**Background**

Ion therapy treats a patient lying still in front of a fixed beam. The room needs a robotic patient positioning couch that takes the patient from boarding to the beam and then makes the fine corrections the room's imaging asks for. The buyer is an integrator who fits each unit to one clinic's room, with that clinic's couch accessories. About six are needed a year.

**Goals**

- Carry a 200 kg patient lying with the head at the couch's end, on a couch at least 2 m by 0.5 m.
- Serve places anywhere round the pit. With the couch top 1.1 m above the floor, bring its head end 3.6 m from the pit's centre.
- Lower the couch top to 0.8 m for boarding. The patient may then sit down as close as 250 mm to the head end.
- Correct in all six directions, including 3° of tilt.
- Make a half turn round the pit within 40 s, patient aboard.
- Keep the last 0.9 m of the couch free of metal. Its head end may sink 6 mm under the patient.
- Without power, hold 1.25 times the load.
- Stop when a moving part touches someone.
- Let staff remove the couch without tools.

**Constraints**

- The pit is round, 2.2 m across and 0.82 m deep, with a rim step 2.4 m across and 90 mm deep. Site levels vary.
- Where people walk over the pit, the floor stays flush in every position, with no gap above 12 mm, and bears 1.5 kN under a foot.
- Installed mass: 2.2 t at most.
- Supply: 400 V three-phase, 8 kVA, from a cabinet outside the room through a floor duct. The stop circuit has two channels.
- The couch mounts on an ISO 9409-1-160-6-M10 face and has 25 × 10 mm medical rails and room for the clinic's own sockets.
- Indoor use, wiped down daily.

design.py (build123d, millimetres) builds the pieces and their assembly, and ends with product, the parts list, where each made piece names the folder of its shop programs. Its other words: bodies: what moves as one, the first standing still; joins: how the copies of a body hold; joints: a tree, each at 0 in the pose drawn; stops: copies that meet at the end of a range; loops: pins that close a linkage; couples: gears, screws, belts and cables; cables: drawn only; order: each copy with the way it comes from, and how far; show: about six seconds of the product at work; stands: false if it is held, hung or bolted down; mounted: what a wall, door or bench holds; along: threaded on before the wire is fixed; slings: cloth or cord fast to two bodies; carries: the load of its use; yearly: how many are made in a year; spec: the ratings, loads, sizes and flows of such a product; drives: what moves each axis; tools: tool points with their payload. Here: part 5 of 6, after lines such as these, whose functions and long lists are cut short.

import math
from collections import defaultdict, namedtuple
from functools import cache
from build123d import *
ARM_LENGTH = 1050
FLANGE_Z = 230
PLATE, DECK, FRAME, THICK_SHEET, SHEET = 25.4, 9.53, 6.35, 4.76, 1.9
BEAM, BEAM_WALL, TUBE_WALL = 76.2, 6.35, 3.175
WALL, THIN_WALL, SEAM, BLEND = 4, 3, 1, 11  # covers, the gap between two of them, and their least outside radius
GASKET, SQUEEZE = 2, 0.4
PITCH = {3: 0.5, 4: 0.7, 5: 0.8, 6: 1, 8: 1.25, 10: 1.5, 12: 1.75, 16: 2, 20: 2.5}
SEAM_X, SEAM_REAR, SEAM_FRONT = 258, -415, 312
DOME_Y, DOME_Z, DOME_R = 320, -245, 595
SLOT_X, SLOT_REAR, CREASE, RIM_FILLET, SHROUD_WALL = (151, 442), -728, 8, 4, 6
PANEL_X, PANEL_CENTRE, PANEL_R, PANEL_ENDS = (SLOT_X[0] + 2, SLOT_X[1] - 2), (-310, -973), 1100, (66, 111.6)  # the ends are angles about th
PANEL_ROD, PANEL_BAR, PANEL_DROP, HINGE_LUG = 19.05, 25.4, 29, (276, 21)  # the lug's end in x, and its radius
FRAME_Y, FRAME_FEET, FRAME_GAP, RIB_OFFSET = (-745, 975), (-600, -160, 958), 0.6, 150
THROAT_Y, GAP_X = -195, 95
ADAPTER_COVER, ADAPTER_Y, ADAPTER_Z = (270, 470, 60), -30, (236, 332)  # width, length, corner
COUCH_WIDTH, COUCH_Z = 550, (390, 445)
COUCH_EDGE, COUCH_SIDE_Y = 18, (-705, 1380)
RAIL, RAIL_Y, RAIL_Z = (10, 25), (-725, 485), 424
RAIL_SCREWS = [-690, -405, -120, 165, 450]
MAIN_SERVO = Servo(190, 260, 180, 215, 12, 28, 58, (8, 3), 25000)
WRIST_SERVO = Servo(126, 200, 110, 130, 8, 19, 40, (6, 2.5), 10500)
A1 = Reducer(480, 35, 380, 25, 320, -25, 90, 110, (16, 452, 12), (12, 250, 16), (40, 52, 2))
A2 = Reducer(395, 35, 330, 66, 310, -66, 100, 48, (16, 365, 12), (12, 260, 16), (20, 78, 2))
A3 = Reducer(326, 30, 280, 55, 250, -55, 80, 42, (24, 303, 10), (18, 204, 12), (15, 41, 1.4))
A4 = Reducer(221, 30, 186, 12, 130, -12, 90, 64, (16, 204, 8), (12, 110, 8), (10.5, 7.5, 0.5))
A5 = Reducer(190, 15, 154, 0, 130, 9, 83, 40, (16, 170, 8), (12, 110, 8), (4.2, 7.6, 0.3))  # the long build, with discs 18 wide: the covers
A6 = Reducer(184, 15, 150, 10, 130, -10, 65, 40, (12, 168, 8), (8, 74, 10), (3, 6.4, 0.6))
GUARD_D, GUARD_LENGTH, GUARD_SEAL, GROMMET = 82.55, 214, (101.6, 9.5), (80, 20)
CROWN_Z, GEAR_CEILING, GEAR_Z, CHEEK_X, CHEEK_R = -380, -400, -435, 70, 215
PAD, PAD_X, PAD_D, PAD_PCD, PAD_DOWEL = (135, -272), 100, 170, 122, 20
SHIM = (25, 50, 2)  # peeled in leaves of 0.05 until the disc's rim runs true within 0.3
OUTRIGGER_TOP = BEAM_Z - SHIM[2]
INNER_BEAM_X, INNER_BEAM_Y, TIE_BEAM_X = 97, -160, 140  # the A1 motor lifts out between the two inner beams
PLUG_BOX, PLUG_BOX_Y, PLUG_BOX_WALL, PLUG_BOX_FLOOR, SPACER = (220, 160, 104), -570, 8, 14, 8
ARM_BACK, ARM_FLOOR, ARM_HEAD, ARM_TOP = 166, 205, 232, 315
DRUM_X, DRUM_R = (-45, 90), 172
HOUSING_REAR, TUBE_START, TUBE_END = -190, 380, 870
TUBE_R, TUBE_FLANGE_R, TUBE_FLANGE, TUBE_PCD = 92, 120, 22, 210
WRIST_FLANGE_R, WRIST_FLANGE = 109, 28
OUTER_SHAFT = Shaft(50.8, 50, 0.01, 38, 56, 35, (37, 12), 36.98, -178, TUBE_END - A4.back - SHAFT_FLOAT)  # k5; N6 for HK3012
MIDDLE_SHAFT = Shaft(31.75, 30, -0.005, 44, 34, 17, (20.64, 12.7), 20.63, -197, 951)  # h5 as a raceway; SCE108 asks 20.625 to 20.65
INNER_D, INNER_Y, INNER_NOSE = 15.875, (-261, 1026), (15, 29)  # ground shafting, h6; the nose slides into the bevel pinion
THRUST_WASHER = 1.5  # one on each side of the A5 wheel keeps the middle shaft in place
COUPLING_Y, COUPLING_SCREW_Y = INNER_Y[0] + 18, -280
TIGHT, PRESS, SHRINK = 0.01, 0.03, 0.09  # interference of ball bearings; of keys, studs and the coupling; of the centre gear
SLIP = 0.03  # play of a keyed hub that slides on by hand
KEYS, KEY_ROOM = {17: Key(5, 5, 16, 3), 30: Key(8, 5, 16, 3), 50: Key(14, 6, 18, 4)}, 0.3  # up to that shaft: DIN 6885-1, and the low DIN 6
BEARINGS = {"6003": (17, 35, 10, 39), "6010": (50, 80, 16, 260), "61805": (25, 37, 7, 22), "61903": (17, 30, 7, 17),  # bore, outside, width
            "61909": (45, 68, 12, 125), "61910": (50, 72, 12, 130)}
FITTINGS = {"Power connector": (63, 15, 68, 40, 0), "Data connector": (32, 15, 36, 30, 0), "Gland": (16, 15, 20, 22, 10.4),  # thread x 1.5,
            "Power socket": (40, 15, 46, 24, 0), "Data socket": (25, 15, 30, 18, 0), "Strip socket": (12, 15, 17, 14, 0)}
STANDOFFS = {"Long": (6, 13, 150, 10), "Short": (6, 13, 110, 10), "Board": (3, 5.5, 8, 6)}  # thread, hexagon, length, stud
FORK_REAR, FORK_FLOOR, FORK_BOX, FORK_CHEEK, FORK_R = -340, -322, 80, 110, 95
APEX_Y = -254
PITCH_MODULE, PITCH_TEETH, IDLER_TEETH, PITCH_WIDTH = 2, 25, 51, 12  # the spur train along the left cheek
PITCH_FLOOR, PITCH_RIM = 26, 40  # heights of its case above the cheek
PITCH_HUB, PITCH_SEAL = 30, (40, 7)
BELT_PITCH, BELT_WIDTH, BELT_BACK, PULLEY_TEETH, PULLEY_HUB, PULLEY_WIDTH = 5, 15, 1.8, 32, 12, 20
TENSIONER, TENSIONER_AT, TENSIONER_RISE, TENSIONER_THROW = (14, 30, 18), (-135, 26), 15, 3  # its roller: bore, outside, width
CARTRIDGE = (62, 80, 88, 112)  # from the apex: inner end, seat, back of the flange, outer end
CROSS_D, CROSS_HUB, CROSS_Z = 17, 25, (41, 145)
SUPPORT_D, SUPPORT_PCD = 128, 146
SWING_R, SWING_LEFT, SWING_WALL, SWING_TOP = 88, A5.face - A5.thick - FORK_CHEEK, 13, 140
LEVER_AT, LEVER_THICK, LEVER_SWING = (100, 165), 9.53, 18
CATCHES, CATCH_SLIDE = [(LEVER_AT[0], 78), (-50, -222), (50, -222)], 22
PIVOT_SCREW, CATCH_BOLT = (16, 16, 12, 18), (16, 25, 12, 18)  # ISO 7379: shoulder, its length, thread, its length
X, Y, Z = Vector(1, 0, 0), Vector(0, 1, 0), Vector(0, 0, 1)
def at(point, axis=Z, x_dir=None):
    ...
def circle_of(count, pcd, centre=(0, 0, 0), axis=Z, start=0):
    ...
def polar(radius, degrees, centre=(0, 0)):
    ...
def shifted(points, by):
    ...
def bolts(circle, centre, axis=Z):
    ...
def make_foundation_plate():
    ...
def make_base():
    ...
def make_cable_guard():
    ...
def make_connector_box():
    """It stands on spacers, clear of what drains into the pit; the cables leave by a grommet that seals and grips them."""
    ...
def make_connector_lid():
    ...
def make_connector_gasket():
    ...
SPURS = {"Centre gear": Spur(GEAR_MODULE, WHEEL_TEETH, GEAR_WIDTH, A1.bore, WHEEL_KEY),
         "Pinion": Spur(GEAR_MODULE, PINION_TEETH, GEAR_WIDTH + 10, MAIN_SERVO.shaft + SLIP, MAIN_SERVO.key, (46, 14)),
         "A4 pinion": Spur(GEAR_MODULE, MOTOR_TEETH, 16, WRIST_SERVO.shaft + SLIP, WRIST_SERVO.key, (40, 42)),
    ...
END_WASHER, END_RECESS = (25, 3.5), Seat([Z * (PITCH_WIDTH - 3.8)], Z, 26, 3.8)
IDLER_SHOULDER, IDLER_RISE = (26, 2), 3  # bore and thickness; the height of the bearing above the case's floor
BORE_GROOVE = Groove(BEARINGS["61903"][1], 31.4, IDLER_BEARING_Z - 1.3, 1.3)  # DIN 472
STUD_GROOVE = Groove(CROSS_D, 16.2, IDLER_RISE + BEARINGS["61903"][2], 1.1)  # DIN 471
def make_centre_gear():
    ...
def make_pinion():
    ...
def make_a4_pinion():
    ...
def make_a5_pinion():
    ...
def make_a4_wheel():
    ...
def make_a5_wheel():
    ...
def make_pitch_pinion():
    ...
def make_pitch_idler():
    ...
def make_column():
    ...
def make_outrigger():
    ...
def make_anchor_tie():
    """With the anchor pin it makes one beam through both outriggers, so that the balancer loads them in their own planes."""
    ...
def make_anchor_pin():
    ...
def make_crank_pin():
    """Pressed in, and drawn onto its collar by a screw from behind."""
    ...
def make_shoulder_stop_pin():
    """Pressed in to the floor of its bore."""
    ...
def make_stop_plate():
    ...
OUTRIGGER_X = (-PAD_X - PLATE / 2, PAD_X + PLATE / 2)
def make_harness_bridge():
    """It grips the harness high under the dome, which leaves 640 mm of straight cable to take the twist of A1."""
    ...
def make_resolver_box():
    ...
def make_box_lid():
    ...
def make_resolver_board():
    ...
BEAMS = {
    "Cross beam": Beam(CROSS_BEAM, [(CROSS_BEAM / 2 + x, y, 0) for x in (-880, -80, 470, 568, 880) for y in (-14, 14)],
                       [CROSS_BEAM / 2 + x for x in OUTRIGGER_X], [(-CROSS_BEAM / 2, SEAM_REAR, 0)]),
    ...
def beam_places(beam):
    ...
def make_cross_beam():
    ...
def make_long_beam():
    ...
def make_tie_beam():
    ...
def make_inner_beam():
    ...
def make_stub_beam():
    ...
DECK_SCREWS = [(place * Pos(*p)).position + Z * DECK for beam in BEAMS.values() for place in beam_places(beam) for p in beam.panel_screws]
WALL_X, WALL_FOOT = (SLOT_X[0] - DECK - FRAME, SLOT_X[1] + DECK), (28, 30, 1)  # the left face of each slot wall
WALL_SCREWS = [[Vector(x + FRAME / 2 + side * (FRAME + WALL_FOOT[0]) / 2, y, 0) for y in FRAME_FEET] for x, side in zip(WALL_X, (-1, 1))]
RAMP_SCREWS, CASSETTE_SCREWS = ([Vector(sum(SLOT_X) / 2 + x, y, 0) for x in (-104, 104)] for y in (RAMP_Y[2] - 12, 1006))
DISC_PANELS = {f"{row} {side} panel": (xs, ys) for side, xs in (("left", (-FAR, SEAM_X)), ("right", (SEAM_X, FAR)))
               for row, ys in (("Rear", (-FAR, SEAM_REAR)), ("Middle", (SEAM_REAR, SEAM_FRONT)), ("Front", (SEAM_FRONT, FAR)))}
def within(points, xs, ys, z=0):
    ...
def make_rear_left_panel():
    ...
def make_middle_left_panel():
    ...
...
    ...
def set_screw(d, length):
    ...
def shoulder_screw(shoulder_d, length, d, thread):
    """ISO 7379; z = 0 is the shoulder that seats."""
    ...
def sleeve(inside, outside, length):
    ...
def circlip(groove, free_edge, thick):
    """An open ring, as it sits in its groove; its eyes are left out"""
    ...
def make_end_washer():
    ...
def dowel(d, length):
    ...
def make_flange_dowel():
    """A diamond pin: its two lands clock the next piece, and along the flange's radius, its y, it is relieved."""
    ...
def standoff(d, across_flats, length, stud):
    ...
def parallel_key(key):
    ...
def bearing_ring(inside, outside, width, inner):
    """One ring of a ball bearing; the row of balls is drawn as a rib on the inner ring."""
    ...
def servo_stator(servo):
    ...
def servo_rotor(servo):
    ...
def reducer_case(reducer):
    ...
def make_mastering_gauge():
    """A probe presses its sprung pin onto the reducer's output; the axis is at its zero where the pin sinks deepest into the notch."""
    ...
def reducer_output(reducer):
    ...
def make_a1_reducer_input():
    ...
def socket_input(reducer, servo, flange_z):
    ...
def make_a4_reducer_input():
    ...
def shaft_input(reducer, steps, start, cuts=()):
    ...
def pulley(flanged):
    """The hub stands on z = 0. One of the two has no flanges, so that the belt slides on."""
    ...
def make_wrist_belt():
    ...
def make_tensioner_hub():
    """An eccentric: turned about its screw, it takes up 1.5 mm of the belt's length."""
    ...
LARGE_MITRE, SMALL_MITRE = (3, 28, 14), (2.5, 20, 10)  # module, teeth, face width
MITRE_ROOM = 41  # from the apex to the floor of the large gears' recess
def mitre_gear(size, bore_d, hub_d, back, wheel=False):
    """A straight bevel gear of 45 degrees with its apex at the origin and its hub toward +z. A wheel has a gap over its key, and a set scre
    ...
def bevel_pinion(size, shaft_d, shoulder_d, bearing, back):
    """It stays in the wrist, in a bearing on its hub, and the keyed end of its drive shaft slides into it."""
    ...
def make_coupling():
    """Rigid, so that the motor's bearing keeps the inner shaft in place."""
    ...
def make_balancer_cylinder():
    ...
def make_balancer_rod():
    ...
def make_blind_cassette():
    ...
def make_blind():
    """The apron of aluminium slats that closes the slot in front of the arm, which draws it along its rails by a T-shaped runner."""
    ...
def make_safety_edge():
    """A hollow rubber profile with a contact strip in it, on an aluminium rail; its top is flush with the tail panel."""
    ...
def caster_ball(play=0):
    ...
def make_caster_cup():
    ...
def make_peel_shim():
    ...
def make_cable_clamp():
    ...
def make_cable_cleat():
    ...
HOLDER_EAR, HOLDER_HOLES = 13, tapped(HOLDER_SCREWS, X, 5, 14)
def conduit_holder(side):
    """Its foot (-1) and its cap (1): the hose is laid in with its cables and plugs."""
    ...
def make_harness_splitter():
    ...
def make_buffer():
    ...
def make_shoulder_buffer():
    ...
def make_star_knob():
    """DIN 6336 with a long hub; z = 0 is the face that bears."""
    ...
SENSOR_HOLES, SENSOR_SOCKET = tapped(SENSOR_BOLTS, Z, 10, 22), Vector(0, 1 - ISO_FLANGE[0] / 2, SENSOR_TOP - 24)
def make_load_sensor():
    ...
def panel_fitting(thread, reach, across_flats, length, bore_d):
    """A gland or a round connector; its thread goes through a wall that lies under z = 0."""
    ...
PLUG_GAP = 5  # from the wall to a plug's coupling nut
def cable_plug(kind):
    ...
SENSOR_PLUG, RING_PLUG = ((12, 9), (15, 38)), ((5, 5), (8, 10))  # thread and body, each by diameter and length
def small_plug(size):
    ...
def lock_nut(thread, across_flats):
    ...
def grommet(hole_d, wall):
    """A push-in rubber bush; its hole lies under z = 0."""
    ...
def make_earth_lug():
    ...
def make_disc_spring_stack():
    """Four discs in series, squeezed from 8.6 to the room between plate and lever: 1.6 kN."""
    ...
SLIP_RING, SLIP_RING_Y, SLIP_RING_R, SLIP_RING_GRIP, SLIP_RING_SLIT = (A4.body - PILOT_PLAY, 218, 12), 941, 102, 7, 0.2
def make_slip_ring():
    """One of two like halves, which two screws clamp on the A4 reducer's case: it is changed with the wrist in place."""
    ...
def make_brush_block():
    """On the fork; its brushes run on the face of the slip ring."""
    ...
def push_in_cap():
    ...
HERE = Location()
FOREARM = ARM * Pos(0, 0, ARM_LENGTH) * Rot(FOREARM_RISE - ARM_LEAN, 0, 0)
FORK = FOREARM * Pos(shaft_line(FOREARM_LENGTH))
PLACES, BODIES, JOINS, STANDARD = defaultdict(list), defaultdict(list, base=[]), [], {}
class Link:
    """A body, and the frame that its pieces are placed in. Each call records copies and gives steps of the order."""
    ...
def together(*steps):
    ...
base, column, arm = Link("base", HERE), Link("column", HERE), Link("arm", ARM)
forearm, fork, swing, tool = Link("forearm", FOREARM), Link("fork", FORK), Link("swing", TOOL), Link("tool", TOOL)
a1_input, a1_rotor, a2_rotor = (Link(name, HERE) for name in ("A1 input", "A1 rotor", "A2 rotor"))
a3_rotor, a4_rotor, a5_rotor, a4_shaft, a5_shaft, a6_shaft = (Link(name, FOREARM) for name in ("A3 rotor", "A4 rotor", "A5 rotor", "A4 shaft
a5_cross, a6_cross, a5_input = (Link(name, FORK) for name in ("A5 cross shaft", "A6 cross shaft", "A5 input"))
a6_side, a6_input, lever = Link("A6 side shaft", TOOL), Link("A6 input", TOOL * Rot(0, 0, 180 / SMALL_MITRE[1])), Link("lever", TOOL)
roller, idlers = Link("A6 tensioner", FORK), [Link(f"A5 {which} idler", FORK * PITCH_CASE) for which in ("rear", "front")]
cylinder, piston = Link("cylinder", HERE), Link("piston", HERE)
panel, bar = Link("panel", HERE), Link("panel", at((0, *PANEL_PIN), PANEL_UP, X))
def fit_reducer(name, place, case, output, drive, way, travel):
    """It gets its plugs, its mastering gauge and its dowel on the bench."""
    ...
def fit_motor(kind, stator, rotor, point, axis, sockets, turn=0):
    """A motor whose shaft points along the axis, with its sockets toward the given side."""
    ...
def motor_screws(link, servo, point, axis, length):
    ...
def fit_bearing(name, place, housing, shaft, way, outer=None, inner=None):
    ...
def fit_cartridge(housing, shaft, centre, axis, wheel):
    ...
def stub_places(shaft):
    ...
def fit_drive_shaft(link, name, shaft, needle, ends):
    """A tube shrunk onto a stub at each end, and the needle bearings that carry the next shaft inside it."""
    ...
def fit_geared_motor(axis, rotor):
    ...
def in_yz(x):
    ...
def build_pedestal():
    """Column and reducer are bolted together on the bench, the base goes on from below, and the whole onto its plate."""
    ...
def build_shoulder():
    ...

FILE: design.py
def build_forearm():
    """Housing, shafts, gears, motors and wrist, and the covers that the elbow would shut in."""
    inner, a5_hub = at(shaft_line(INNER_Y[0]), Y), shaft_line(HOUSING_REAR - 28)
    lug = Link("forearm", FOREARM * in_yz(FLANGE_X))
    coupling, coupling_screw = a6_shaft.hub("Coupling", at(shaft_line(COUPLING_Y), -Y), -Y, 50, ("Inner shaft-1", "press"))
    return sum([
        forearm.put("Forearm housing"),
        forearm.fit("Dowel", shifted(tube_dowels(), Y * -10), Y, 15, ("Forearm housing", "press")),
        forearm.fit("Dowel", shifted(CASE_DOWELS, Y * 10), -Y, 15, ("Forearm housing", "press")),
        forearm.put("Forearm tube", way=Y),
        forearm.screws(10, 45, tube_bolts(TUBE_START + TUBE_FLANGE), Y, lot=3),
        fit_drive_shaft(a4_shaft, "Outer", OUTER_SHAFT, "Large needle bearing", 1),
        fit_bearing("61910", stub_places(OUTER_SHAFT)[0], forearm, a4_shaft, -Y, "Forearm housing", "Outer stub-1"),
        forearm.fit("Large washer", BEARING_SCREWS, -Y, 50), forearm.screws(5, 10, shifted(BEARING_SCREWS, Y * -1.2), -Y, "Button"),
        *[a4_shaft.key(f"Outer stub-{k}", place, stub_keyseats(OUTER_SHAFT)[0]) for k, place in enumerate(stub_places(OUTER_SHAFT), 1)],
        a4_shaft.hub("A4 wheel", at(shaft_line(HOUSING_REAR - SPURS["A4 wheel"].hub[1]), -Y), -Y),
        fit_drive_shaft(a5_shaft, "Middle", MIDDLE_SHAFT, "Small needle bearing", 2),
        a5_shaft.fit("Large thrust washer", [a5_hub + Y * THRUST_WASHER], -Y),
        *[a5_shaft.key(f"Middle stub-{k}", place, stub_keyseats(MIDDLE_SHAFT)[0]) for k, place in enumerate(stub_places(MIDDLE_SHAFT), 1)],
        a5_shaft.hub("A5 wheel", at(a5_hub - Y * SPURS["A5 wheel"].hub[1], -Y), -Y),
        a6_shaft.put("Inner shaft", inner, Y, 1300), a6_shaft.fit("Small thrust washer", [shaft_line(COUPLING_Y + THRUST_WASHER)], -Y),
        *[a6_shaft.key("Inner shaft", inner, seat) for seat in INNER_KEYSEATS],
        [coupling],
        forearm.put("Gear case", way=-Y, travel=120), forearm.plugs(CASE_PORTS),
        forearm.screws(8, 80, shifted(CASE_SCREWS, Y * -62), -Y),
        fit_geared_motor("A4", a4_rotor), fit_geared_motor("A5", a5_rotor),
        fit_motor("Wrist", forearm, a6_shaft, WRIST_MOTORS["A6"], Y, -X), motor_screws(forearm, WRIST_SERVO, WRIST_MOTORS["A6"], Y, 25),
        [coupling_screw], forearm.plugs([KEY_PORT]),
        fit_reducer("A3", at(X * DRUM_X[1], X), forearm, Link("arm", ARM * Pos(0, 0, ARM_LENGTH)), a3_rotor, X, 150),
        forearm.screws(10, 50, [p for k, p in enumerate(bolts(A3.case_bolts, X * FLANGE_X, X)) if k not in LUG_PLACES], X),
        forearm.earth(), fit_motor("Main", forearm, a3_rotor, X * DRUM_X[0], X, Z), motor_screws(forearm, MAIN_SERVO, X * DRUM_X[0], X, 30),
        forearm.group("splitter", -X, 20, forearm.put("Splitter bracket", in_yz(SPLITTER_X)), forearm.put("Harness splitter", SPLITTER_PLACE, -X),
                      forearm.screws(5, 16, [splitter_point(p + X * THICK_SHEET) for p in SPLITTER_SCREWS], X, "Button")),
        forearm.screws(6, 16, shifted(BRACKET_SCREWS, X * -THICK_SHEET), -X, "Button"),
        forearm.group("wrist", Y, 200, build_wrist()), forearm.screws(8, 45, bolts(A4.case_bolts, shaft_line(TUBE_END - WRIST_FLANGE), Y), -Y, lot=4),
        forearm.fit("Ring plug", [shaft_line(SLIP_RING_Y, SLIP_RING_R)], -Y, 8),
        forearm.put("Collar", way=-Y, travel=350), forearm.screws(5, 40, [COLLAR_CREST + Z * CREST_GRIP], Z),
        *[forearm.screws(5, 20, shifted(collar_feet(side), X * (side * 10)), X * side, "Button") for side in (1, -1)],
        forearm.put("Shell saddle", join=("A4 reducer case", "glue")),
        forearm.put("Right forearm shell", way=X, travel=200), forearm.screws(4.2, 16, *saddle_screw(1), "Tapping"),
        forearm.screws(5, 12, shell_posts(1), X, "Button"),
        forearm.put("Gauge cover", way=X, join=("Right forearm shell", "glue")),
        forearm.fit("Gauge cap", [ELBOW_GAUGE], X, 10, ("Gauge cover", "press")),
        lug.group("stop", Z, 70, lug.put("Stop lug"), lug.put("Buffer", at(BUFFER_AT, -Y, X), -Y), lug.screws(8, 25, [BUFFER_AT - X * 20 - Y * 12], -Y)),
        lug.screws(10, 75, LUG_BOLTS, Z)], [])


def build_pitch_train():
    case = Link("fork", FORK * PITCH_CASE)
    steps = case.fit("Dowel", shifted(PITCH_DOWELS, Z * -10), Z, 15, ("Fork", "press"))
    steps += case.group("pitch case", Z, 60, case.put("Pitch case"), case.fit("Idler stud", shifted(PITCH_IDLERS, Z * PITCH_FLOOR), Z, join=("Pitch case", "press")),
                        case.fit("Hub seal", shifted(PITCH_PINIONS, Z * (PITCH_FLOOR - PITCH_SEAL[1])), Z, join=("Pitch case", "press")))
    steps += case.screws(8, 30, shifted(PITCH_SCREWS, Z * 16), Z, well=24)
    for k, (idler, point) in enumerate(zip(idlers, PITCH_IDLERS), 1):
        seat, clips = Pos(point + Z * (PITCH_FLOOR + IDLER_RISE)), [point + Z * (PITCH_FLOOR + STUD_GROOVE.z)]
        steps += idler.group(idler.body, Z, 30, idler.put("Pitch idler", at(point + Z * (PITCH_FLOOR + 1 + PITCH_WIDTH), -Z, X)),
                             fit_bearing("61903", seat, idler, case, Z, "Pitch idler", f"Idler stud-{k}"), idler.fit("Bore circlip", clips, Z, 10, ("Pitch idler", "snap")))
        steps += case.fit("Shaft circlip", clips, Z, 10, (f"Idler stud-{k}", "snap"))
    for shaft, point in zip((a5_cross, a5_input), on_cheek(PITCH_PINIONS, PITCH_FLOOR + 1)):
        floor = point - X * END_RECESS.points[0].Z
        steps += shaft.fit("Pitch pinion", [point], -X, 50) + shaft.fit("End washer", [floor], -X) + shaft.screws(5, 16, [floor - X * END_WASHER[1]], -X, "Sunk")
    return steps + case.put("Pitch lid", Pos(0, 0, PITCH_RIM)) + case.screws(5, 10, shifted(PITCH_LID_SCREWS, Z * (PITCH_RIM + SHEET)), Z, "Button")


def build_wrist():
    """Built and tested on a bench, on its A4 reducer; it slides onto the three keyed shafts, and is screwed on from the tube's side."""
    a5_place = at(X * (-FORK_CHEEK - A5.thick), X)
    a6_place = Pos(0, 0, SWING_TOP)
    large, small, pinions = Link("A5 shaft", FORK), Link("A6 shaft", FORK), at(apex(), -Y)
    halves = [forearm.within(at(shaft_line(SLIP_RING_Y), Y, X * side)) for side in (-1, 1)]
    steps = sum([
        fit_reducer("A4", at(shaft_line(TUBE_END), Y), forearm, Link("fork", FOREARM), a4_shaft, Y, 60),
        fork.group("fork", Y, 90, fork.put("Fork"), fit_bearing("61909", at(FORK_BEARING, Y), fork, large, -Y, "Fork", "Large bevel pinion-1"),
                   large.group("bevel pinions", Y, 150, large.put("Large bevel pinion", pinions),
                               fit_bearing("61805", pinions * Pos(0, 0, MITRE_ROOM), large, small, Y, "Large bevel pinion", "Small bevel pinion-1"),
                               small.put("Small bevel pinion", pinions, Y)),
                   fork.fit("Bearing retainer", [FORK_BEARING], -Y)),
        fork.screws(8, 30, bolts(A4.hub_bolts, Y * FORK_FLOOR, Y), Y, well=THROAT_Y - FORK_FLOOR),
        *[half.put("Slip ring", way=Y, travel=120, join=("A4 reducer case", "clamp")) for half in halves],
        *[half.screws(3, 16, [(SLIP_RING_R, SLIP_RING_GRIP, SLIP_RING[2] / 2)], Y, well=30) for half in halves],
        fit_cartridge(fork, a5_cross, apex(), -X, "Large bevel wheel"),
        fit_cartridge(fork, a6_cross, apex(), X, "Small bevel wheel"),
        fork.put("Throat gasket", at(Y * THROAT_Y, Y, X), Y), fork.put("Throat cover", at(Y * (THROAT_Y + GASKET - SQUEEZE), Y, X), Y),
        fork.screws(5, 16, shifted(THROAT_SCREWS, Y * (GASKET - SQUEEZE + THICK_SHEET)), Y, "Button"), fork.plugs(FORK_PORTS),
        fork.put("Brush block"), fork.screws(5, 12, shifted(BRUSH_SCREWS, Z * 4), Z, "Button"),
        swing.group("swing body", Z, 220, swing.put("Swing body"), swing.plugs(SWING_PORTS),
                    swing.group("A6 reducer", Z, 130, fit_reducer("A6", a6_place, swing, tool, a6_input, Z, 60),
                                a6_input.hub("Small bevel wheel", HERE, -Z)),
                    swing.screws(8, 30, bolts(A6.case_bolts, Z * (SWING_TOP + A6.thick)), Z)),
        fit_reducer("A5", a5_place, fork, swing, a5_input, -X, 90),
        fork.screws(8, 30, bolts(A5.case_bolts, a5_place.position, X), -X),
        swing.screws(8, 85, bolts(A5.hub_bolts, a5_place.position + X * A5.tail, X), -X),
        fit_cartridge(swing, a6_side, X * 0, X, "Small bevel wheel"),
        fork.group("support bearing", X, 70, fork.put("Bearing cap", at(X * 0, X)),
                   fit_bearing("6010", at(X * (FORK_CHEEK - 14), X), fork, swing, -X, "Bearing cap", "Cartridge")),
        fork.screws(6, 20, circle_of(6, SUPPORT_PCD, X * (FORK_CHEEK + 6), X, 30), X)], [])
    foot = at((FORK_CHEEK, *TENSIONER_AT), X)
    steps += a6_cross.hub("Flanged wrist pulley", at(apex(CARTRIDGE[3]), X), X) + a6_side.hub("Plain wrist pulley", at(X * CARTRIDGE[3], X), X)
    steps += fork.put("Wrist belt", at(X * (CARTRIDGE[3] + PULLEY_HUB + PULLEY_WIDTH / 2), X), in_place="threaded")
    steps += together(fork.put("Tensioner hub", foot, X, 40), roller.put("Tensioner roller", foot * Pos(0, 0, TENSIONER_RISE)))
    return steps + fork.screws(6, 30, [TENSIONER_SCREW + X * 20], X, well=14) + build_pitch_train()


def build_wrist_covers():
    steps = []
    for side, shell in ((1, "Right wrist shell"), (-1, "Left wrist shell")):
        steps += fork.put(shell, way=X * side, travel=180) + fork.screws(5, 16, shifted(wrist_feet(side), X * (side * 5)), X * side, "Button")
    return steps + fork.fit("Gauge cap", [WRIST_GAUGE], -X, 12, ("Left wrist shell", "press"))


def build_arm_covers():
    *shell_screws, clamp_foot = shell_posts(-1)
    return sum([
        forearm.group("left shell", -X, 320, forearm.put("Left forearm shell"), forearm.put("Motor cap", CAP, -X),
                      forearm.screws(4.2, 16, shifted(CAP_LUGS, X * THIN_WALL), X, "Tapping")),
        forearm.screws(5, 12, shell_screws, -X, "Button"), forearm.screws(4.2, 16, *saddle_screw(-1), "Tapping"),
        forearm.put("Hose clamp", way=-X), forearm.screws(5, 20, [clamp_foot - X * 8], -X, "Button"),
        forearm.fit("Gauge cap", [CLAMP_GAUGE], -X, 10, ("Hose clamp", "press")),
        forearm.put("Cowl", COWL, -X, 420),
        Link("forearm", FOREARM * COWL).screws(5, 20, shifted(COWL_FEET, X * -10), -X, "Button"),
        forearm.put("Hood", way=-Y, travel=330),
        *[forearm.screws(4.2, 16, shifted(hood_feet(side), X * (side * 4)), X * side, "Tapping") for side in (1, -1)],
        arm.group("plug bracket", X, 40, arm.put("Plug bracket"), *[arm.bulkhead(f"{kind} socket", [point], Z, THICK_SHEET) for kind, point in ARM_SOCKETS.values()]),
        arm.screws(5, 16, shifted(PLUG_BRACKET_SCREWS, X * THICK_SHEET), X, "Button"),
        *[arm.fit(f"{kind} plug", [point + Z * PLUG_GAP], Z, 25) for kind, point in ARM_SOCKETS.values()],
        arm.put("Conduit holder", way=X), arm.screws(6, 30, [CONDUIT_SCREW + X * 20], X),
        arm.put("Holder cap", way=X), arm.screws(5, 25, shifted(HOLDER_SCREWS, X * HOLDER_EAR), X),
        arm.fit("Long standoff", BRACKET_POSTS, X), arm.put("Shell bracket", in_yz(SHELL_BRACKET_X), X),
        arm.screws(6, 16, shifted(BRACKET_POSTS[1:], X * (STANDOFFS["Long"][2] + THICK_SHEET)), X, "Button"),
        arm.fit("Short standoff", [(ARM_TOP, p.Y, p.Z) for p in ARM_LOW_POSTS], X),
        arm.put("Outer arm shell", way=X, travel=130),
        arm.screws(6, 20, ARM_DISC_POSTS[:1], X, "Button"), arm.screws(6, 16, ARM_DISC_POSTS[1:] + ARM_LOW_POSTS, X, "Button")], [])


def build_carrier():
    cross, long = ["Cross beam-1"] * 2, ["Long beam-1", "Long beam-2"]
    welded_to = {"Cross beam": [None], "Long beam": cross, "Tie beam": cross, "Inner beam": long, "Stub beam": long + long[:1] + cross}
    carrier = [column.put(name, place, travel=90, join=other and (other, "weld"))
               for name, beam in BEAMS.items() for place, other in zip(beam_places(beam), welded_to[name])]
    JOINS.extend([f"Inner beam-{k}", f"Tie beam-{k}", "weld"] for k in (1, 2))
    hangers = [Vector(x, y, OUTRIGGER_TOP) for x in OUTRIGGER_X for y in (SEAM_REAR, INNER_BEAM_Y)]
    return (column.fit("Peel shim", hangers, Z) + column.group("carrier", Z, 320, *carrier)
            + column.screws(12, 25, shifted(hangers, Z * (SHIM[2] + BEAM_WALL)), Z, well=BEAM, lot=2))


def rim_screws(cover):
    return column.screws(5, 14, shroud_cuts(cover)[0].points, Z, "Button", lot=2)


def fit_slot_wall(right, path):
    """A weldment of wall, feet and rail, and on the left of the dome's ribs. The guide screw goes through it into the tail panel."""
    name, x, out = ("Left slot wall", "Right slot wall")[right], WALL_X[right], X * (2 * right - 1)
    steps = column.put(name, in_yz(x)) + column.put("Wall foot", [Pos(p) for p in WALL_SCREWS[right]], out, join=(name, "weld"))
    steps += column.put("Blind rail", in_yz(SLOT_X[right] - DECK * (not right)), -out, join=(name, "weld"))
    if not right:
        steps += column.put("Dome rib", [Plane.XZ.offset(-DOME_Y - y - FRAME / 2).location for y in (-RIB_OFFSET, RIB_OFFSET)], out, join=(name, "weld"))
    return ([{"group": name.lower(), "steps": steps}, {"put": [f"@{name.lower()}"], "path": path}]
            + column.screws(5, 14, shifted(WALL_SCREWS[right], Z * FRAME), Z, "Button") + panel.fit("Guide screw", [(PANEL_INSIDE[right], *PANEL_PIN)], out, 45))


def build_floor():
    steps = sum([
        *[base.group(f"pit frame {k}", Z, 60, base.put("Pit frame", quarter * Pos(0, 0, PIT_FRAME_Z - DECK)),
                     base.put("Ring curb", quarter * Pos(0, 0, PIT_FRAME_Z), join=("Pit frame", "weld"))) for k, quarter in enumerate(QUARTERS, 1)],
        base.screws(10, 25, all_round(PIT_JACKS, PIT_FRAME_Z - DECK + 25), Z, "Set"),
        together(*[base.fit(piece, shifted(CASTERS, Z * PIT_FRAME_Z), Z) for piece in ("Caster cup", "Caster ball")]),
        *[column.put("Rim ledge", Rot(0, 0, 30 + 90 * k) * Pos(0, 0, -2 * DECK)) for k in range(4)]], [])
    for name, (xs, ys) in DISC_PANELS.items():
        steps += column.put(name, Pos(0, 0, -DECK), path=[[0, 0, 55], [-1400, 0, 0]] if name == "Middle left panel" else [[0, 0, 15], [-1400 if "left" in name else 1000, 0, 0]])
        steps += column.screws(6, 16, within(DECK_SCREWS + EDGE_SCREWS, xs, ys), Z, "Sunk")
    return steps + sum([
        *[base.put("Edge ring", quarter * Rot(0, 0, RING_STAGGER) * Pos(0, 0, -DECK)) for quarter in QUARTERS], base.screws(6, 16, all_round(CURB_SCREWS), Z, "Sunk"),
        column.put("Tail ramp", path=[[0, 0, 10], [0, -800, 0]]), column.screws(5, 12, shifted(RAMP_SCREWS, Z * THICK_SHEET), Z, "Button"),
        panel.group("tail panel", Vector(0, *polar(1, 155)), 900, panel.put("Tail panel"),
                    *[panel.put(f"{side} panel cheek", in_yz(x), -Z, join=("Tail panel", "weld")) for side, x in (("Left", PANEL_X[0]), ("Right", PANEL_INSIDE[1]))],
                    bar.group("panel bar", -Z, 60, bar.put("Panel bar"), bar.put("Safety edge", way=-Y), bar.screws(5, 35, shifted(SAFETY_EDGE_SCREWS, Y * PANEL_BAR), Y)),
                    panel.screws(5, 12, PANEL_SCREWS, PANEL_UP, "Button")),
        *[panel.screws(8, 20, [(x, *PANEL_HINGE)], X * side, "Sunk") for x, side in zip(PANEL_X, (-1, 1))],
        column.put("Blind cassette", travel=130), column.screws(5, 12, shifted(CASSETTE_SCREWS, Z * WALL), Z, "Button"),
        fit_slot_wall(False, [[0, 0, 220], [-900, 0, 0]]),
        column.put("Dome", path=[[0, 0, 30], [-700, 0, 0]]), rim_screws("Dome")], [])


def close_shroud():
    return sum([
        fit_slot_wall(True, [[0, 0, 5], [400, 0, 0]]),
        column.put("Blind", in_place="threaded"),
        column.put("Tail cover", path=[[0, 0, 8], [0, -700, 0]]), rim_screws("Tail cover"),
        column.put("Cheek cover", path=[[0, 0, 8], [400, 0, 0]]), rim_screws("Cheek cover")], [])


def build_couch():
    rails = []
    for side in (1, -1):
        half, out = side * COUCH_WIDTH / 2, X * side
        rails += tool.fit("Spacer", rail_points(half), out)
        rails += tool.put("Side rail", Pos(half + side * SPACER, sum(RAIL_SCREWS) / len(RAIL_SCREWS), RAIL_Z) * Rot(0, 0, 90 - 90 * side), out)
        rails += tool.screws(6, 30, rail_points(half + side * (SPACER + RAIL[0])), out, "Sunk")
    glued, blade = ("Couch bottom", "glue"), Pos(*LEVER_AT, LEVER_Z)
    board = sum([tool.put("Couch bottom"), tool.put("Couch insert", Pos(0, 0, COUCH_FLOOR), join=glued),
                 tool.put("Couch side", [Pos(x, 0, 0) for x in (-COUCH_WIDTH / 2, COUCH_WIDTH / 2 - COUCH_EDGE)], join=glued),
                 *[tool.put("Couch head", place, join=glued) for place in (HERE, Pos(0, 0, sum(COUCH_Z)) * Rot(0, 180, 0))],
                 *[tool.put(f"Couch {piece}", join=glued) for piece in ("foot", "core")], tool.put("Couch top", Pos(0, 0, COUCH_LID))], [])
    JOINS.extend(["Couch top-1", f"Couch {piece}", "glue"] for piece in ("core-1", "head-1", "head-2", "foot-1", "side-1", "side-2"))
    coupler = tool.group("coupler", -Z, 60, tool.put("Coupler"), tool.fit("Dowel", shifted(COUCH_DOWELS, Z * -10), Z, 15, ("Coupler", "press")),
                         tool.fit("Catch bolt", [(*p, ADAPTER_TOP) for p in CATCHES], -Z))
    coupler += tool.screws(10, 30, shifted(COUCH_BOLTS, Z * -15), -Z)
    coupler += tool.fit("Socket plate", [SOCKET_PLATE_AT], -X) + tool.screws(5, 16, on_socket_plate(SOCKET_SCREWS, FRAME), -X, "Button")
    coupler += tool.fit("Blanking plug", on_socket_plate(SOCKETS, FRAME), -X, 10, ("Socket plate", "press"))
    coupler += tool.put("Pendant pod", way=-Z) + tool.screws(5, 20, shifted(POD_SCREWS, Z * -6), -Z, "Button", well=125)
    return sum([
        tool.put("Tool flange"), tool.screws(10, 30, bolts(A6.hub_bolts, Z * (FLANGE_Z - 11)), Z),
        tool.fit("Flange dowel", [FLANGE_DOWEL - Z * 10], Z, 15, ("Tool flange", "press")),
        tool.put("Load sensor"), tool.screws(10, 45, shifted(FLANGE_BOLTS, Z * 20), Z),
        tool.fit("Flange dowel", [SENSOR_DOWEL - Z * 10], Z, 15, ("Load sensor", "press")),
        tool.group("adapter", Z, 200, tool.put("Adapter plate"), tool.fit("Lever stop", shifted(LEVER_STOPS, Z * 14), -Z, 20, ("Adapter plate", "press")), tool.earth(),
                   tool.put("Adapter cover", way=-Z, travel=80), tool.screws(5, 20, shifted(COVER_FEET, Z * -10), -Z, "Button"),
                   tool.fit("Hose grommet", [HOSE_PORT], -Z, 15, ("Adapter cover", "press")), tool.put("Lever rest", way=X, join=("Adapter cover", "glue")),
                   tool.put("Hose guide", way=-Z), tool.screws(5, 70, [(p.X, p.Y, ADAPTER_Z[0] - GUIDE_GRIP) for p in GUIDE_FEET], -Z)),
        tool.screws(10, 30, shifted(SENSOR_BOLTS, Z * SENSOR_GRIP), Z, well=12),
        tool.put("Sensor plug", at(SENSOR_SOCKET, -Y), path=[[0, -80, 0], [0, 0, -60]]),
        [{"group": "couch", "steps": board + rails + coupler}, {"put": ["@couch"], "path": [[0, CATCH_SLIDE, 0], [0, 0, 80]]}],
        lever.group("lever", X, 130, lever.put("Release lever", blade),
                    lever.put("Lever knob", blade * at((*KNOB_AT, LEVER_THICK / 2), -Y), -Y, 40, ("Release lever", "glue"))),
        tool.put("Disc spring stack", blade * Pos(0, 0, LEVER_THICK), X, 60), tool.fit("Pivot screw", [LEVER_PIVOT], -Z, 75),
        tool.fit("Star knob", [CLAMP_SCREW], -Z, 112)], [])

ORDER = sum([build_pedestal(), build_shoulder(),
             arm.put("Lower inner shell", way=-X, travel=180), arm.put("Upper inner shell", way=-X, travel=180),
             arm.screws(5, 16, shifted(ARM_INNER_POSTS, X * -4), -X, "Button"),
             arm.put("Arm heel", path=[[60, 0, 0], [0, -250, 250]]), arm.screws(5, 16, shifted(HEEL_SCREWS, X * 6), X, "Button", 115), panel.put("Panel rod", Pos(0, *PANEL_HINGE), X, 290),
             build_floor(), forearm.group("forearm", -X, 60, build_forearm()), arm.screws(12, 55, bolts(A3.hub_bolts, elbow(ARM_FLOOR), X), X),
             build_wrist_covers(), build_arm_covers(), close_shroud(), build_couch()], [])


def copies(piece, shape):
    return [place * shape for place in PLACES[piece]]


if __name__ == "__main__":
    assembly = Compound(children=[
        *copies("Foundation plate", make_foundation_plate()),  # Foundation plate
        *copies("Column", make_column()),  # Column
        *copies("A1 reducer case", reducer_case(A1)),  # A1 reducer case
        *copies("A1 reducer output", reducer_output(A1)),  # A1 reducer output
        *copies("A1 reducer input", make_a1_reducer_input()),  # A1 reducer input
        *copies("Mastering gauge", make_mastering_gauge()),  # Mastering gauge
        *copies("Grease plug", set_screw(8, 8)),  # Grease plug
        *copies("Centre gear", make_centre_gear()),  # Centre gear
        *copies("Base", make_base()),  # Base
        *copies("Cable guard", make_cable_guard()),  # Cable guard
        *copies("Guard seal", sleeve(GUARD_D - 0.4, GUARD_SEAL[0] + 0.2, GUARD_SEAL[1])),  # Guard seal
        *copies("Guard grommet", grommet(GUARD_D - 2 * TUBE_WALL, 3)),  # Guard grommet
        *copies("Earth lug", make_earth_lug()),  # Earth lug
        *copies("Connector box", make_connector_box()),  # Connector box
        *copies("Connector gasket", make_connector_gasket()),  # Connector gasket
        *copies("Connector lid", make_connector_lid()),  # Connector lid
        *copies("Power connector", panel_fitting(*FITTINGS["Power connector"])),  # Power connector
        *copies("Power connector nut", lock_nut(*FITTINGS["Power connector"][:3:2])),  # Power connector nut
        *copies("Data connector", panel_fitting(*FITTINGS["Data connector"])),  # Data connector
        *copies("Data connector nut", lock_nut(*FITTINGS["Data connector"][:3:2])),  # Data connector nut
        *copies("Cable clamp", make_cable_clamp()),  # Cable clamp
        *copies("Main motor stator", servo_stator(MAIN_SERVO)),  # Main motor stator
        *copies("Main motor rotor", servo_rotor(MAIN_SERVO)),  # Main motor rotor
        *copies("Pinion", make_pinion()),  # Pinion
        *copies("A2 reducer case", reducer_case(A2)),  # A2 reducer case
        *copies("A2 reducer output", reducer_output(A2)),  # A2 reducer output
        *copies("A2 reducer input", socket_input(A2, MAIN_SERVO, -2 * CHEEK_X)),  # A2 reducer input
        *copies("Pad dowel", dowel(PAD_DOWEL, 40)),  # Pad dowel
        *copies("Outrigger", make_outrigger()),  # Outrigger
        *copies("Peel shim", make_peel_shim()),  # Peel shim
        *copies("Harness bridge", make_harness_bridge()),  # Harness bridge
        *copies("Cross beam", make_cross_beam()),  # Cross beam
        *copies("Long beam", make_long_beam()),  # Long beam
        *copies("Tie beam", make_tie_beam()),  # Tie beam
        *copies("Inner beam", make_inner_beam()),  # Inner beam
        *copies("Stub beam", make_stub_beam()),  # Stub beam
        *copies("Cable cleat", make_cable_cleat()),  # Cable cleat
        *copies("Anchor pin", make_anchor_pin()),  # Anchor pin
        *copies("Anchor tie", make_anchor_tie()),  # Anchor tie
        *copies("Upper arm", make_upper_arm()),  # Upper arm
        *copies("Crank pin", make_crank_pin()),  # Crank pin
        *copies("Shoulder stop pin", make_shoulder_stop_pin()),  # Shoulder stop pin
        *copies("Stop plate", make_stop_plate()),  # Stop plate
        *copies("Shoulder buffer", make_shoulder_buffer()),  # Shoulder buffer
        *copies("Balancer cylinder", make_balancer_cylinder()),  # Balancer cylinder
        *copies("Balancer rod", make_balancer_rod()),  # Balancer rod
        *copies("Pin washer", sleeve(10.5, 60, 4)),  # Pin washer
        *copies("Resolver box", make_resolver_box()),  # Resolver box
        *copies("Gland", panel_fitting(*FITTINGS["Gland"])),  # Gland
        *copies("Gland nut", lock_nut(*FITTINGS["Gland"][:3:2])),  # Gland nut
        *copies("Board standoff", standoff(*STANDOFFS["Board"])),  # Board standoff
        *copies("Resolver board", make_resolver_board()),  # Resolver board
        *copies("Box lid", make_box_lid()),  # Box lid
        *copies("Lower inner shell", make_lower_inner_shell()),  # Lower inner shell
        *copies("Upper inner shell", make_upper_inner_shell()),  # Upper inner shell
        *copies("Arm heel", make_arm_heel()),  # Arm heel
        *copies("Rear left panel", make_rear_left_panel()),  # Rear left panel
        *copies("Middle left panel", make_middle_left_panel()),  # Middle left panel
        *copies("Front left panel", make_front_left_panel()),  # Front left panel
        *copies("Rear right panel", make_rear_right_panel()),  # Rear right panel
        *copies("Middle right panel", make_middle_right_panel()),  # Middle right panel
        *copies("Front right panel", make_front_right_panel()),  # Front right panel
        *copies("Rim ledge", make_rim_ledge()),  # Rim ledge
        *copies("Pit frame", make_pit_frame()),  # Pit frame
        *copies("Ring curb", make_ring_curb()),  # Ring curb
        *copies("Caster cup", make_caster_cup()),  # Caster cup
        *copies("Caster ball", caster_ball()),  # Caster ball
        *copies("Edge ring", make_edge_ring()),  # Edge ring
        *copies("Tail panel", make_tail_panel()),  # Tail panel
        *copies("Left panel cheek", make_left_panel_cheek()),  # Left panel cheek
        *copies("Right panel cheek", make_right_panel_cheek()),  # Right panel cheek
        *copies("Panel rod", make_panel_rod()),  # Panel rod
        *copies("Panel bar", make_panel_bar()),  # Panel bar
        *copies("Safety edge", make_safety_edge()),  # Safety edge
        *copies("Tail ramp", make_tail_ramp()),  # Tail ramp
        *copies("Left slot wall", make_left_slot_wall()),  # Left slot wall
        *copies("Right slot wall", make_right_slot_wall()),  # Right slot wall
        *copies("Wall foot", make_wall_foot()),  # Wall foot
        *copies("Blind rail", make_blind_rail()),  # Blind rail
        *copies("Dome rib", make_dome_rib()),  # Dome rib
        *copies("Guide screw", shoulder_screw(*GUIDE_SCREW)),  # Guide screw
        *copies("Tail cover", make_tail_cover()),  # Tail cover
        *copies("Dome", make_dome()),  # Dome
        *copies("Coupling", make_coupling()),  # Coupling
        *copies("Forearm housing", make_forearm_housing()),  # Forearm housing
        *copies("Dowel", dowel(8, 20)),  # Dowel
        *copies("Forearm tube", make_forearm_tube()),  # Forearm tube
        *copies("Outer shaft", make_outer_shaft()),  # Outer shaft
        *copies("Outer stub", make_outer_stub()),  # Outer stub
        *copies("Large needle bearing", sleeve(MIDDLE_SHAFT.journal + 0.05, *OUTER_SHAFT.needle)),  # Large needle bearing
        *copies("Bearing 61910 outer", bearing_ring(*BEARINGS["61910"][:3], inner=False)),  # Bearing 61910 outer
        *copies("Bearing 61910 inner", bearing_ring(*BEARINGS["61910"][:3], inner=True)),  # Bearing 61910 inner
        *copies("Large washer", sleeve(5.3, 15, 1.2)),  # Large washer
        *copies("Key 5", parallel_key(KEYS[17])),  # Key 5
        *copies("Key 8", parallel_key(KEYS[30])),  # Key 8
        *copies("Key 14", parallel_key(KEYS[50])),  # Key 14
        *copies("A4 reducer case", reducer_case(A4)),  # A4 reducer case
        *copies("A4 reducer output", reducer_output(A4)),  # A4 reducer output
        *copies("A4 reducer input", make_a4_reducer_input()),  # A4 reducer input
        *copies("Middle shaft", make_middle_shaft()),  # Middle shaft
        *copies("Middle stub", make_middle_stub()),  # Middle stub
        *copies("Small needle bearing", sleeve(INNER_D + 0.04, *MIDDLE_SHAFT.needle)),  # Small needle bearing
        *copies("Inner shaft", make_inner_shaft()),  # Inner shaft
        *copies("Gear case", make_gear_case()),  # Gear case
        *copies("A4 pinion", make_a4_pinion()),  # A4 pinion
        *copies("A5 pinion", make_a5_pinion()),  # A5 pinion
        *copies("A4 wheel", make_a4_wheel()),  # A4 wheel
        *copies("A5 wheel", make_a5_wheel()),  # A5 wheel
        *copies("Large thrust washer", sleeve(MIDDLE_SHAFT.journal + 0.2, 46, THRUST_WASHER)),  # Large thrust washer
        *copies("Small thrust washer", sleeve(16.1, 30, THRUST_WASHER)),  # Small thrust washer
        *copies("Wrist motor stator", servo_stator(WRIST_SERVO)),  # Wrist motor stator
        *copies("Wrist motor rotor", servo_rotor(WRIST_SERVO)),  # Wrist motor rotor
        *copies("A3 reducer case", reducer_case(A3)),  # A3 reducer case
        *copies("A3 reducer output", reducer_output(A3)),  # A3 reducer output
        *copies("A3 reducer input", socket_input(A3, MAIN_SERVO, DRUM_X[0] - DRUM_X[1])),  # A3 reducer input
        *copies("Splitter bracket", make_splitter_bracket()),  # Splitter bracket
        *copies("Harness splitter", make_harness_splitter()),  # Harness splitter
        *copies("Collar", make_collar()),  # Collar
        *copies("Shell saddle", make_shell_saddle()),  # Shell saddle
        *copies("Right forearm shell", make_right_forearm_shell()),  # Right forearm shell
        *copies("Gauge cover", make_gauge_cover()),  # Gauge cover
        *copies("Gauge cap", push_in_cap()),  # Gauge cap
        *copies("Stop lug", make_stop_lug()),  # Stop lug
        *copies("Buffer", make_buffer()),  # Buffer
        *copies("Fork", make_fork()),  # Fork
        *copies("Slip ring", make_slip_ring()),  # Slip ring
        *copies("Ring plug", small_plug(RING_PLUG)),  # Ring plug
        *copies("Brush block", make_brush_block()),  # Brush block
        *copies("Bearing 61909 outer", bearing_ring(*BEARINGS["61909"][:3], inner=False)),  # Bearing 61909 outer
        *copies("Bearing 61909 inner", bearing_ring(*BEARINGS["61909"][:3], inner=True)),  # Bearing 61909 inner
        *copies("Bearing 61805 outer", bearing_ring(*BEARINGS["61805"][:3], inner=False)),  # Bearing 61805 outer
        *copies("Bearing 61805 inner", bearing_ring(*BEARINGS["61805"][:3], inner=True)),  # Bearing 61805 inner
        *copies("Bearing retainer", make_bearing_retainer()),  # Bearing retainer
        *copies("Large bevel pinion", bevel_pinion(LARGE_MITRE, MIDDLE_SHAFT.journal, 51, "61909", APEX_Y - FORK_BEARING.Y)),  # Large bevel pinion
        *copies("Small bevel pinion", bevel_pinion(SMALL_MITRE, INNER_NOSE[0], 28, "61805", MITRE_ROOM + BEARINGS["61805"][2])),  # Small bevel pinion
        *copies("Cross shaft", make_cross_shaft()),  # Cross shaft
        *copies("Bearing 6003 outer", bearing_ring(*BEARINGS["6003"][:3], inner=False)),  # Bearing 6003 outer
        *copies("Bearing 6003 inner", bearing_ring(*BEARINGS["6003"][:3], inner=True)),  # Bearing 6003 inner
        *copies("Cartridge", make_cartridge()),  # Cartridge
        *copies("Large bevel wheel", mitre_gear(LARGE_MITRE, CROSS_D + SLIP, CROSS_HUB, CARTRIDGE[0] + 4, wheel=True)),  # Large bevel wheel
        *copies("Small bevel wheel", mitre_gear(SMALL_MITRE, CROSS_D + SLIP, CROSS_HUB, CARTRIDGE[0] + 4, wheel=True)),  # Small bevel wheel
        *copies("Throat cover", make_throat_cover()),  # Throat cover
        *copies("Throat gasket", make_throat_gasket()),  # Throat gasket
        *copies("Swing body", make_swing_body()),  # Swing body
        *copies("A6 reducer case", reducer_case(A6)),  # A6 reducer case
        *copies("A6 reducer output", reducer_output(A6)),  # A6 reducer output
        *copies("A6 reducer input", shaft_input(A6, [(CROSS_D + TIGHT, 25), (24, 64)], CROSS_Z[0] - SWING_TOP)),  # A6 reducer input
        *copies("A5 reducer case", reducer_case(A5)),  # A5 reducer case
        *copies("A5 reducer output", reducer_output(A5)),  # A5 reducer output
        *copies("A5 reducer input", shaft_input(A5, [(CROSS_D + TIGHT, 33)], A5_INPUT_END.points[0].Z, [A5_INPUT_END])),  # A5 reducer input
        *copies("Bearing cap", make_bearing_cap()),  # Bearing cap
        *copies("Pitch case", make_pitch_case()),  # Pitch case
        *copies("Hub seal", sleeve(PITCH_HUB - 0.4, PITCH_SEAL[0] + 0.2, PITCH_SEAL[1])),  # Hub seal
        *copies("Pitch lid", make_pitch_lid()),  # Pitch lid
        *copies("Idler stud", make_idler_stud()),  # Idler stud
        *copies("Pitch idler", make_pitch_idler()),  # Pitch idler
        *copies("Bearing 61903 outer", bearing_ring(*BEARINGS["61903"][:3], inner=False)),  # Bearing 61903 outer
        *copies("Bearing 61903 inner", bearing_ring(*BEARINGS["61903"][:3], inner=True)),  # Bearing 61903 inner
        *copies("Bore circlip", circlip(BORE_GROOVE, 25.4, 1.2)),  # Bore circlip
        *copies("Shaft circlip", circlip(STUD_GROOVE, 20.8, 1)),  # Shaft circlip
        *copies("Pitch pinion", make_pitch_pinion()),  # Pitch pinion
        *copies("End washer", make_end_washer()),  # End washer
        *copies("Bearing 6010 outer", bearing_ring(*BEARINGS["6010"][:3], inner=False)),  # Bearing 6010 outer
        *copies("Bearing 6010 inner", bearing_ring(*BEARINGS["6010"][:3], inner=True)),  # Bearing 6010 inner
        *copies("Flanged wrist pulley", pulley(flanged=True)),  # Flanged wrist pulley
        *copies("Plain wrist pulley", pulley(flanged=False)),  # Plain wrist pulley
        *copies("Wrist belt", make_wrist_belt()),  # Wrist belt
        *copies("Tensioner hub", make_tensioner_hub()),  # Tensioner hub
        *copies("Tensioner roller", bearing_ring(*TENSIONER, inner=False)),  # Tensioner roller
        *copies("Right wrist shell", make_right_wrist_shell()),  # Right wrist shell
        *copies("Left wrist shell", make_left_wrist_shell()),  # Left wrist shell
        *copies("Left forearm shell", make_left_forearm_shell()),  # Left forearm shell
        *copies("Motor cap", make_motor_cap()),  # Motor cap
        *copies("Hose clamp", make_hose_clamp()),  # Hose clamp
        *copies("Cowl", make_cowl()),  # Cowl
        *copies("Hood", make_hood()),  # Hood
        *copies("Conduit holder", conduit_holder(-1)),  # Conduit holder
        *copies("Holder cap", conduit_holder(1)),  # Holder cap
        *copies("Plug bracket", make_plug_bracket()),  # Plug bracket
        *copies("Power socket", panel_fitting(*FITTINGS["Power socket"])),  # Power socket
        *copies("Power socket nut", lock_nut(*FITTINGS["Power socket"][:3:2])),  # Power socket nut
        *copies("Power plug", cable_plug("Power")),  # Power plug
        *copies("Data socket", panel_fitting(*FITTINGS["Data socket"])),  # Data socket
        *copies("Data socket nut", lock_nut(*FITTINGS["Data socket"][:3:2])),  # Data socket nut
        *copies("Data plug", cable_plug("Data")),  # Data plug
        *copies("Strip socket", panel_fitting(*FITTINGS["Strip socket"])),  # Strip socket
        *copies("Strip socket nut", lock_nut(*FITTINGS["Strip socket"][:3:2])),  # Strip socket nut
        *copies("Strip plug", cable_plug("Strip")),  # Strip plug
        *copies("Shell bracket", make_shell_bracket()),  # Shell bracket
        *copies("Long standoff", standoff(*STANDOFFS["Long"])),  # Long standoff
        *copies("Short standoff", standoff(*STANDOFFS["Short"])),  # Short standoff
        *copies("Outer arm shell", make_outer_arm_shell()),  # Outer arm shell
        *copies("Cheek cover", make_cheek_cover()),  # Cheek cover
        *copies("Blind cassette", make_blind_cassette()),  # Blind cassette
        *copies("Blind", make_blind()),  # Blind
        *copies("Spacer", sleeve(6.4, 16, SPACER)),  # Spacer
        *copies("Side rail", make_side_rail()),  # Side rail
        *copies("Tool flange", make_tool_flange()),  # Tool flange
        *copies("Flange dowel", make_flange_dowel()),  # Flange dowel
        *copies("Load sensor", make_load_sensor()),  # Load sensor
        *copies("Sensor plug", small_plug(SENSOR_PLUG)),  # Sensor plug
        *copies("Adapter plate", make_adapter_plate()),  # Adapter plate
        *copies("Lever stop", dowel(10, 30)),  # Lever stop
        *copies("Adapter cover", make_adapter_cover()),  # Adapter cover
        *copies("Hose grommet", grommet(HOSE_PORT_D, (HOSE_PORT_D - HOSE_D) / 2)),  # Hose grommet
        *copies("Release lever", make_release_lever()),  # Release lever
        *copies("Lever knob", make_lever_knob()),  # Lever knob
        *copies("Lever rest", make_lever_rest()),  # Lever rest
        *copies("Disc spring stack", make_disc_spring_stack()),  # Disc spring stack
        *copies("Pivot screw", shoulder_screw(*PIVOT_SCREW)),  # Pivot screw
        *copies("Couch bottom", couch_bottom()),  # Couch bottom
        *copies("Couch side", make_couch_side()),  # Couch side
        *copies("Couch head", make_couch_head()),  # Couch head
        *copies("Couch foot", make_couch_foot()),  # Couch foot
        *copies("Couch insert", make_couch_insert()),  # Couch insert
        *copies("Couch core", make_couch_core()),  # Couch core
        *copies("Couch top", couch_top()),  # Couch top
        *copies("Coupler", make_coupler()),  # Coupler
        *copies("Socket plate", make_socket_plate()),  # Socket plate
        *copies("Blanking plug", push_in_cap()),  # Blanking plug
        *copies("Pendant pod", make_pendant_pod()),  # Pendant pod
        *copies("Hose guide", make_hose_guide()),  # Hose guide
        *copies("Star knob", make_star_knob()),  # Star knob
        *copies("Catch bolt", shoulder_screw(*CATCH_BOLT)),  # Catch bolt
        *copies("Button screw 5x10", button_screw(5, 10)),  # Button screw 5x10
        *copies("Button screw 5x12", button_screw(5, 12)),  # Button screw 5x12
        *copies("Button screw 5x14", button_screw(5, 14)),  # Button screw 5x14
        *copies("Button screw 5x16", button_screw(5, 16)),  # Button screw 5x16
        *copies("Button screw 5x20", button_screw(5, 20)),  # Button screw 5x20
        *copies("Button screw 6x16", button_screw(6, 16)),  # Button screw 6x16
        *copies("Button screw 6x20", button_screw(6, 20)),  # Button screw 6x20
        *copies("Cap screw 3x6", cap_screw(3, 6)),  # Cap screw 3x6
        *copies("Cap screw 3x16", cap_screw(3, 16)),  # Cap screw 3x16
        *copies("Cap screw 5x25", cap_screw(5, 25)),  # Cap screw 5x25
        *copies("Cap screw 5x35", cap_screw(5, 35)),  # Cap screw 5x35
        *copies("Cap screw 5x40", cap_screw(5, 40)),  # Cap screw 5x40
        *copies("Cap screw 5x55", cap_screw(5, 55)),  # Cap screw 5x55
        *copies("Cap screw 5x70", cap_screw(5, 70)),  # Cap screw 5x70
        *copies("Cap screw 6x20", cap_screw(6, 20)),  # Cap screw 6x20
        *copies("Cap screw 6x30", cap_screw(6, 30)),  # Cap screw 6x30
        *copies("Cap screw 8x25", cap_screw(8, 25)),  # Cap screw 8x25
        *copies("Cap screw 8x30", cap_screw(8, 30)),  # Cap screw 8x30
        *copies("Cap screw 8x45", cap_screw(8, 45)),  # Cap screw 8x45
        *copies("Cap screw 8x80", cap_screw(8, 80)),  # Cap screw 8x80
        *copies("Cap screw 8x85", cap_screw(8, 85)),  # Cap screw 8x85
        *copies("Cap screw 10x25", cap_screw(10, 25)),  # Cap screw 10x25
        *copies("Cap screw 10x30", cap_screw(10, 30)),  # Cap screw 10x30
        *copies("Cap screw 10x45", cap_screw(10, 45)),  # Cap screw 10x45
        *copies("Cap screw 10x50", cap_screw(10, 50)),  # Cap screw 10x50
        *copies("Cap screw 10x60", cap_screw(10, 60)),  # Cap screw 10x60
        *copies("Cap screw 10x75", cap_screw(10, 75)),  # Cap screw 10x75
        *copies("Cap screw 12x25", cap_screw(12, 25)),  # Cap screw 12x25
        *copies("Cap screw 12x30", cap_screw(12, 30)),  # Cap screw 12x30
        *copies("Cap screw 12x45", cap_screw(12, 45)),  # Cap screw 12x45
        *copies("Cap screw 12x55", cap_screw(12, 55)),  # Cap screw 12x55
        *copies("Cap screw 12x90", cap_screw(12, 90)),  # Cap screw 12x90
        *copies("Cap screw 16x60", cap_screw(16, 60)),  # Cap screw 16x60
        *copies("Cap screw 20x60", cap_screw(20, 60)),  # Cap screw 20x60
        *copies("Set screw 5x6", set_screw(5, 6)),  # Set screw 5x6
        *copies("Set screw 10x25", set_screw(10, 25)),  # Set screw 10x25
        *copies("Set screw 16x40", set_screw(16, 40)),  # Set screw 16x40
        *copies("Sunk screw 5x16", sunk_screw(5, 16)),  # Sunk screw 5x16
        *copies("Sunk screw 6x16", sunk_screw(6, 16)),  # Sunk screw 6x16
        *copies("Sunk screw 6x30", sunk_screw(6, 30)),  # Sunk screw 6x30
        *copies("Sunk screw 8x20", sunk_screw(8, 20)),  # Sunk screw 8x20
        *copies("Tapping screw 4.2x16", tapping_screw(4.2, 16)),  # Tapping screw 4.2x16
    ])

# ================================================================ Product
STEEL, SHAFT_STEEL, C45, GEAR_STEEL, STAINLESS = "mild steel S235", "structural steel S355", "steel C45", "alloy steel 42CrMo4", "stainless steel 304"
CASE_STEEL, WEAR_STEEL = "case-hardening steel 16MnCr5", "wear steel 450 HB"
IRON, CAST_ALUMINIUM, ALUMINIUM, SHEET_ALUMINIUM = "ductile iron", "aluminium A356", "aluminium 6061-T6", "aluminium 5052-H32"
ABS, NYLON, LAMINATE, RUBBER = "ABS", "PA12", "phenolic laminate", "rubber NBR"
CREAM, CREAM_PAINT, BLUE_GREY, FLOOR_WHITE, CARBON_PAINT = "#dfddd0 plastic", "#dfddd0 paint", "#a3b2c4 paint", "#e4e6ee paint", "#1c1a19 paint"
DARK, BRIGHT, ZINC, ANODISED, CARBON, HOSE_GREY = "#26272a paint", "steel", "zinc steel", "anodised aluminium", "#1c1a19 plastic", "#78858c plastic"


def thread(outside, d, pitch, start, end):
    return {"male": outside, "d": d, "pitch": pitch, "from": list(start), "to": list(end)}


def female(*patterns):
    return [thread(False, h.d, PITCH[h.d], p, p - h.axis * h.depth) for h in patterns if h.kind == "tap" for p in h.points]


def male(d, length):
    return [thread(True, d, PITCH[d], Z * 0, Z * -length)]


def bought(name, finish, grams=None, material="steel", **more):
    return {"bought": name, "finish": finish, "material": material, **({"grams": round(grams)} if grams else {}), **more}


MADE = {
    "Foundation plate": (STEEL, DARK),
    "Base": (IRON, DARK),
    "Cable guard": (STEEL, ZINC),
    "Connector box": (ALUMINIUM, ANODISED),
    "Connector gasket": (RUBBER, "black rubber"),
    "Connector lid": (SHEET_ALUMINIUM, ANODISED),
    "Centre gear": (GEAR_STEEL, BRIGHT),
    "Pinion": (GEAR_STEEL, BRIGHT),
    "Column": (IRON, CREAM_PAINT),
    "Outrigger": (STEEL, DARK),
    "Harness bridge": (STEEL, DARK),
    "Anchor pin": (GEAR_STEEL, BRIGHT),
    "Anchor tie": (C45, BRIGHT),
    "Crank pin": (GEAR_STEEL, BRIGHT),
    "Resolver box": (ALUMINIUM, ANODISED),
    "Box lid": (SHEET_ALUMINIUM, ANODISED),
    "Resolver board": ("FR4", "green"),
    "Cross beam": (STEEL, DARK),
    "Long beam": (STEEL, DARK),
    "Tie beam": (STEEL, DARK),
    "Inner beam": (STEEL, DARK),
    "Stub beam": (STEEL, DARK),
    "Rear left panel": (ALUMINIUM, FLOOR_WHITE),
    "Middle left panel": (ALUMINIUM, FLOOR_WHITE),
    "Front left panel": (ALUMINIUM, FLOOR_WHITE),
    "Rear right panel": (ALUMINIUM, FLOOR_WHITE),
    "Middle right panel": (ALUMINIUM, FLOOR_WHITE),
    "Front right panel": (ALUMINIUM, FLOOR_WHITE),
    "Edge ring": (STAINLESS, "stainless steel"),
    "Rim ledge": (WEAR_STEEL, DARK),
    "Pit frame": (STEEL, DARK),
    "Dome": (ABS, CREAM),
    "Cheek cover": (ABS, CREAM),
    "Tail cover": (ABS, CREAM),
    "Tail panel": (SHEET_ALUMINIUM, BLUE_GREY),
    "Left panel cheek": (SHEET_ALUMINIUM, BLUE_GREY),
    "Right panel cheek": (SHEET_ALUMINIUM, BLUE_GREY),
    "Panel rod": (C45, BRIGHT),
    "Panel bar": (STEEL, ZINC),
    "Tail ramp": (STEEL, BLUE_GREY),
    "Left slot wall": (STEEL, CREAM_PAINT),
    "Right slot wall": (STEEL, CREAM_PAINT),
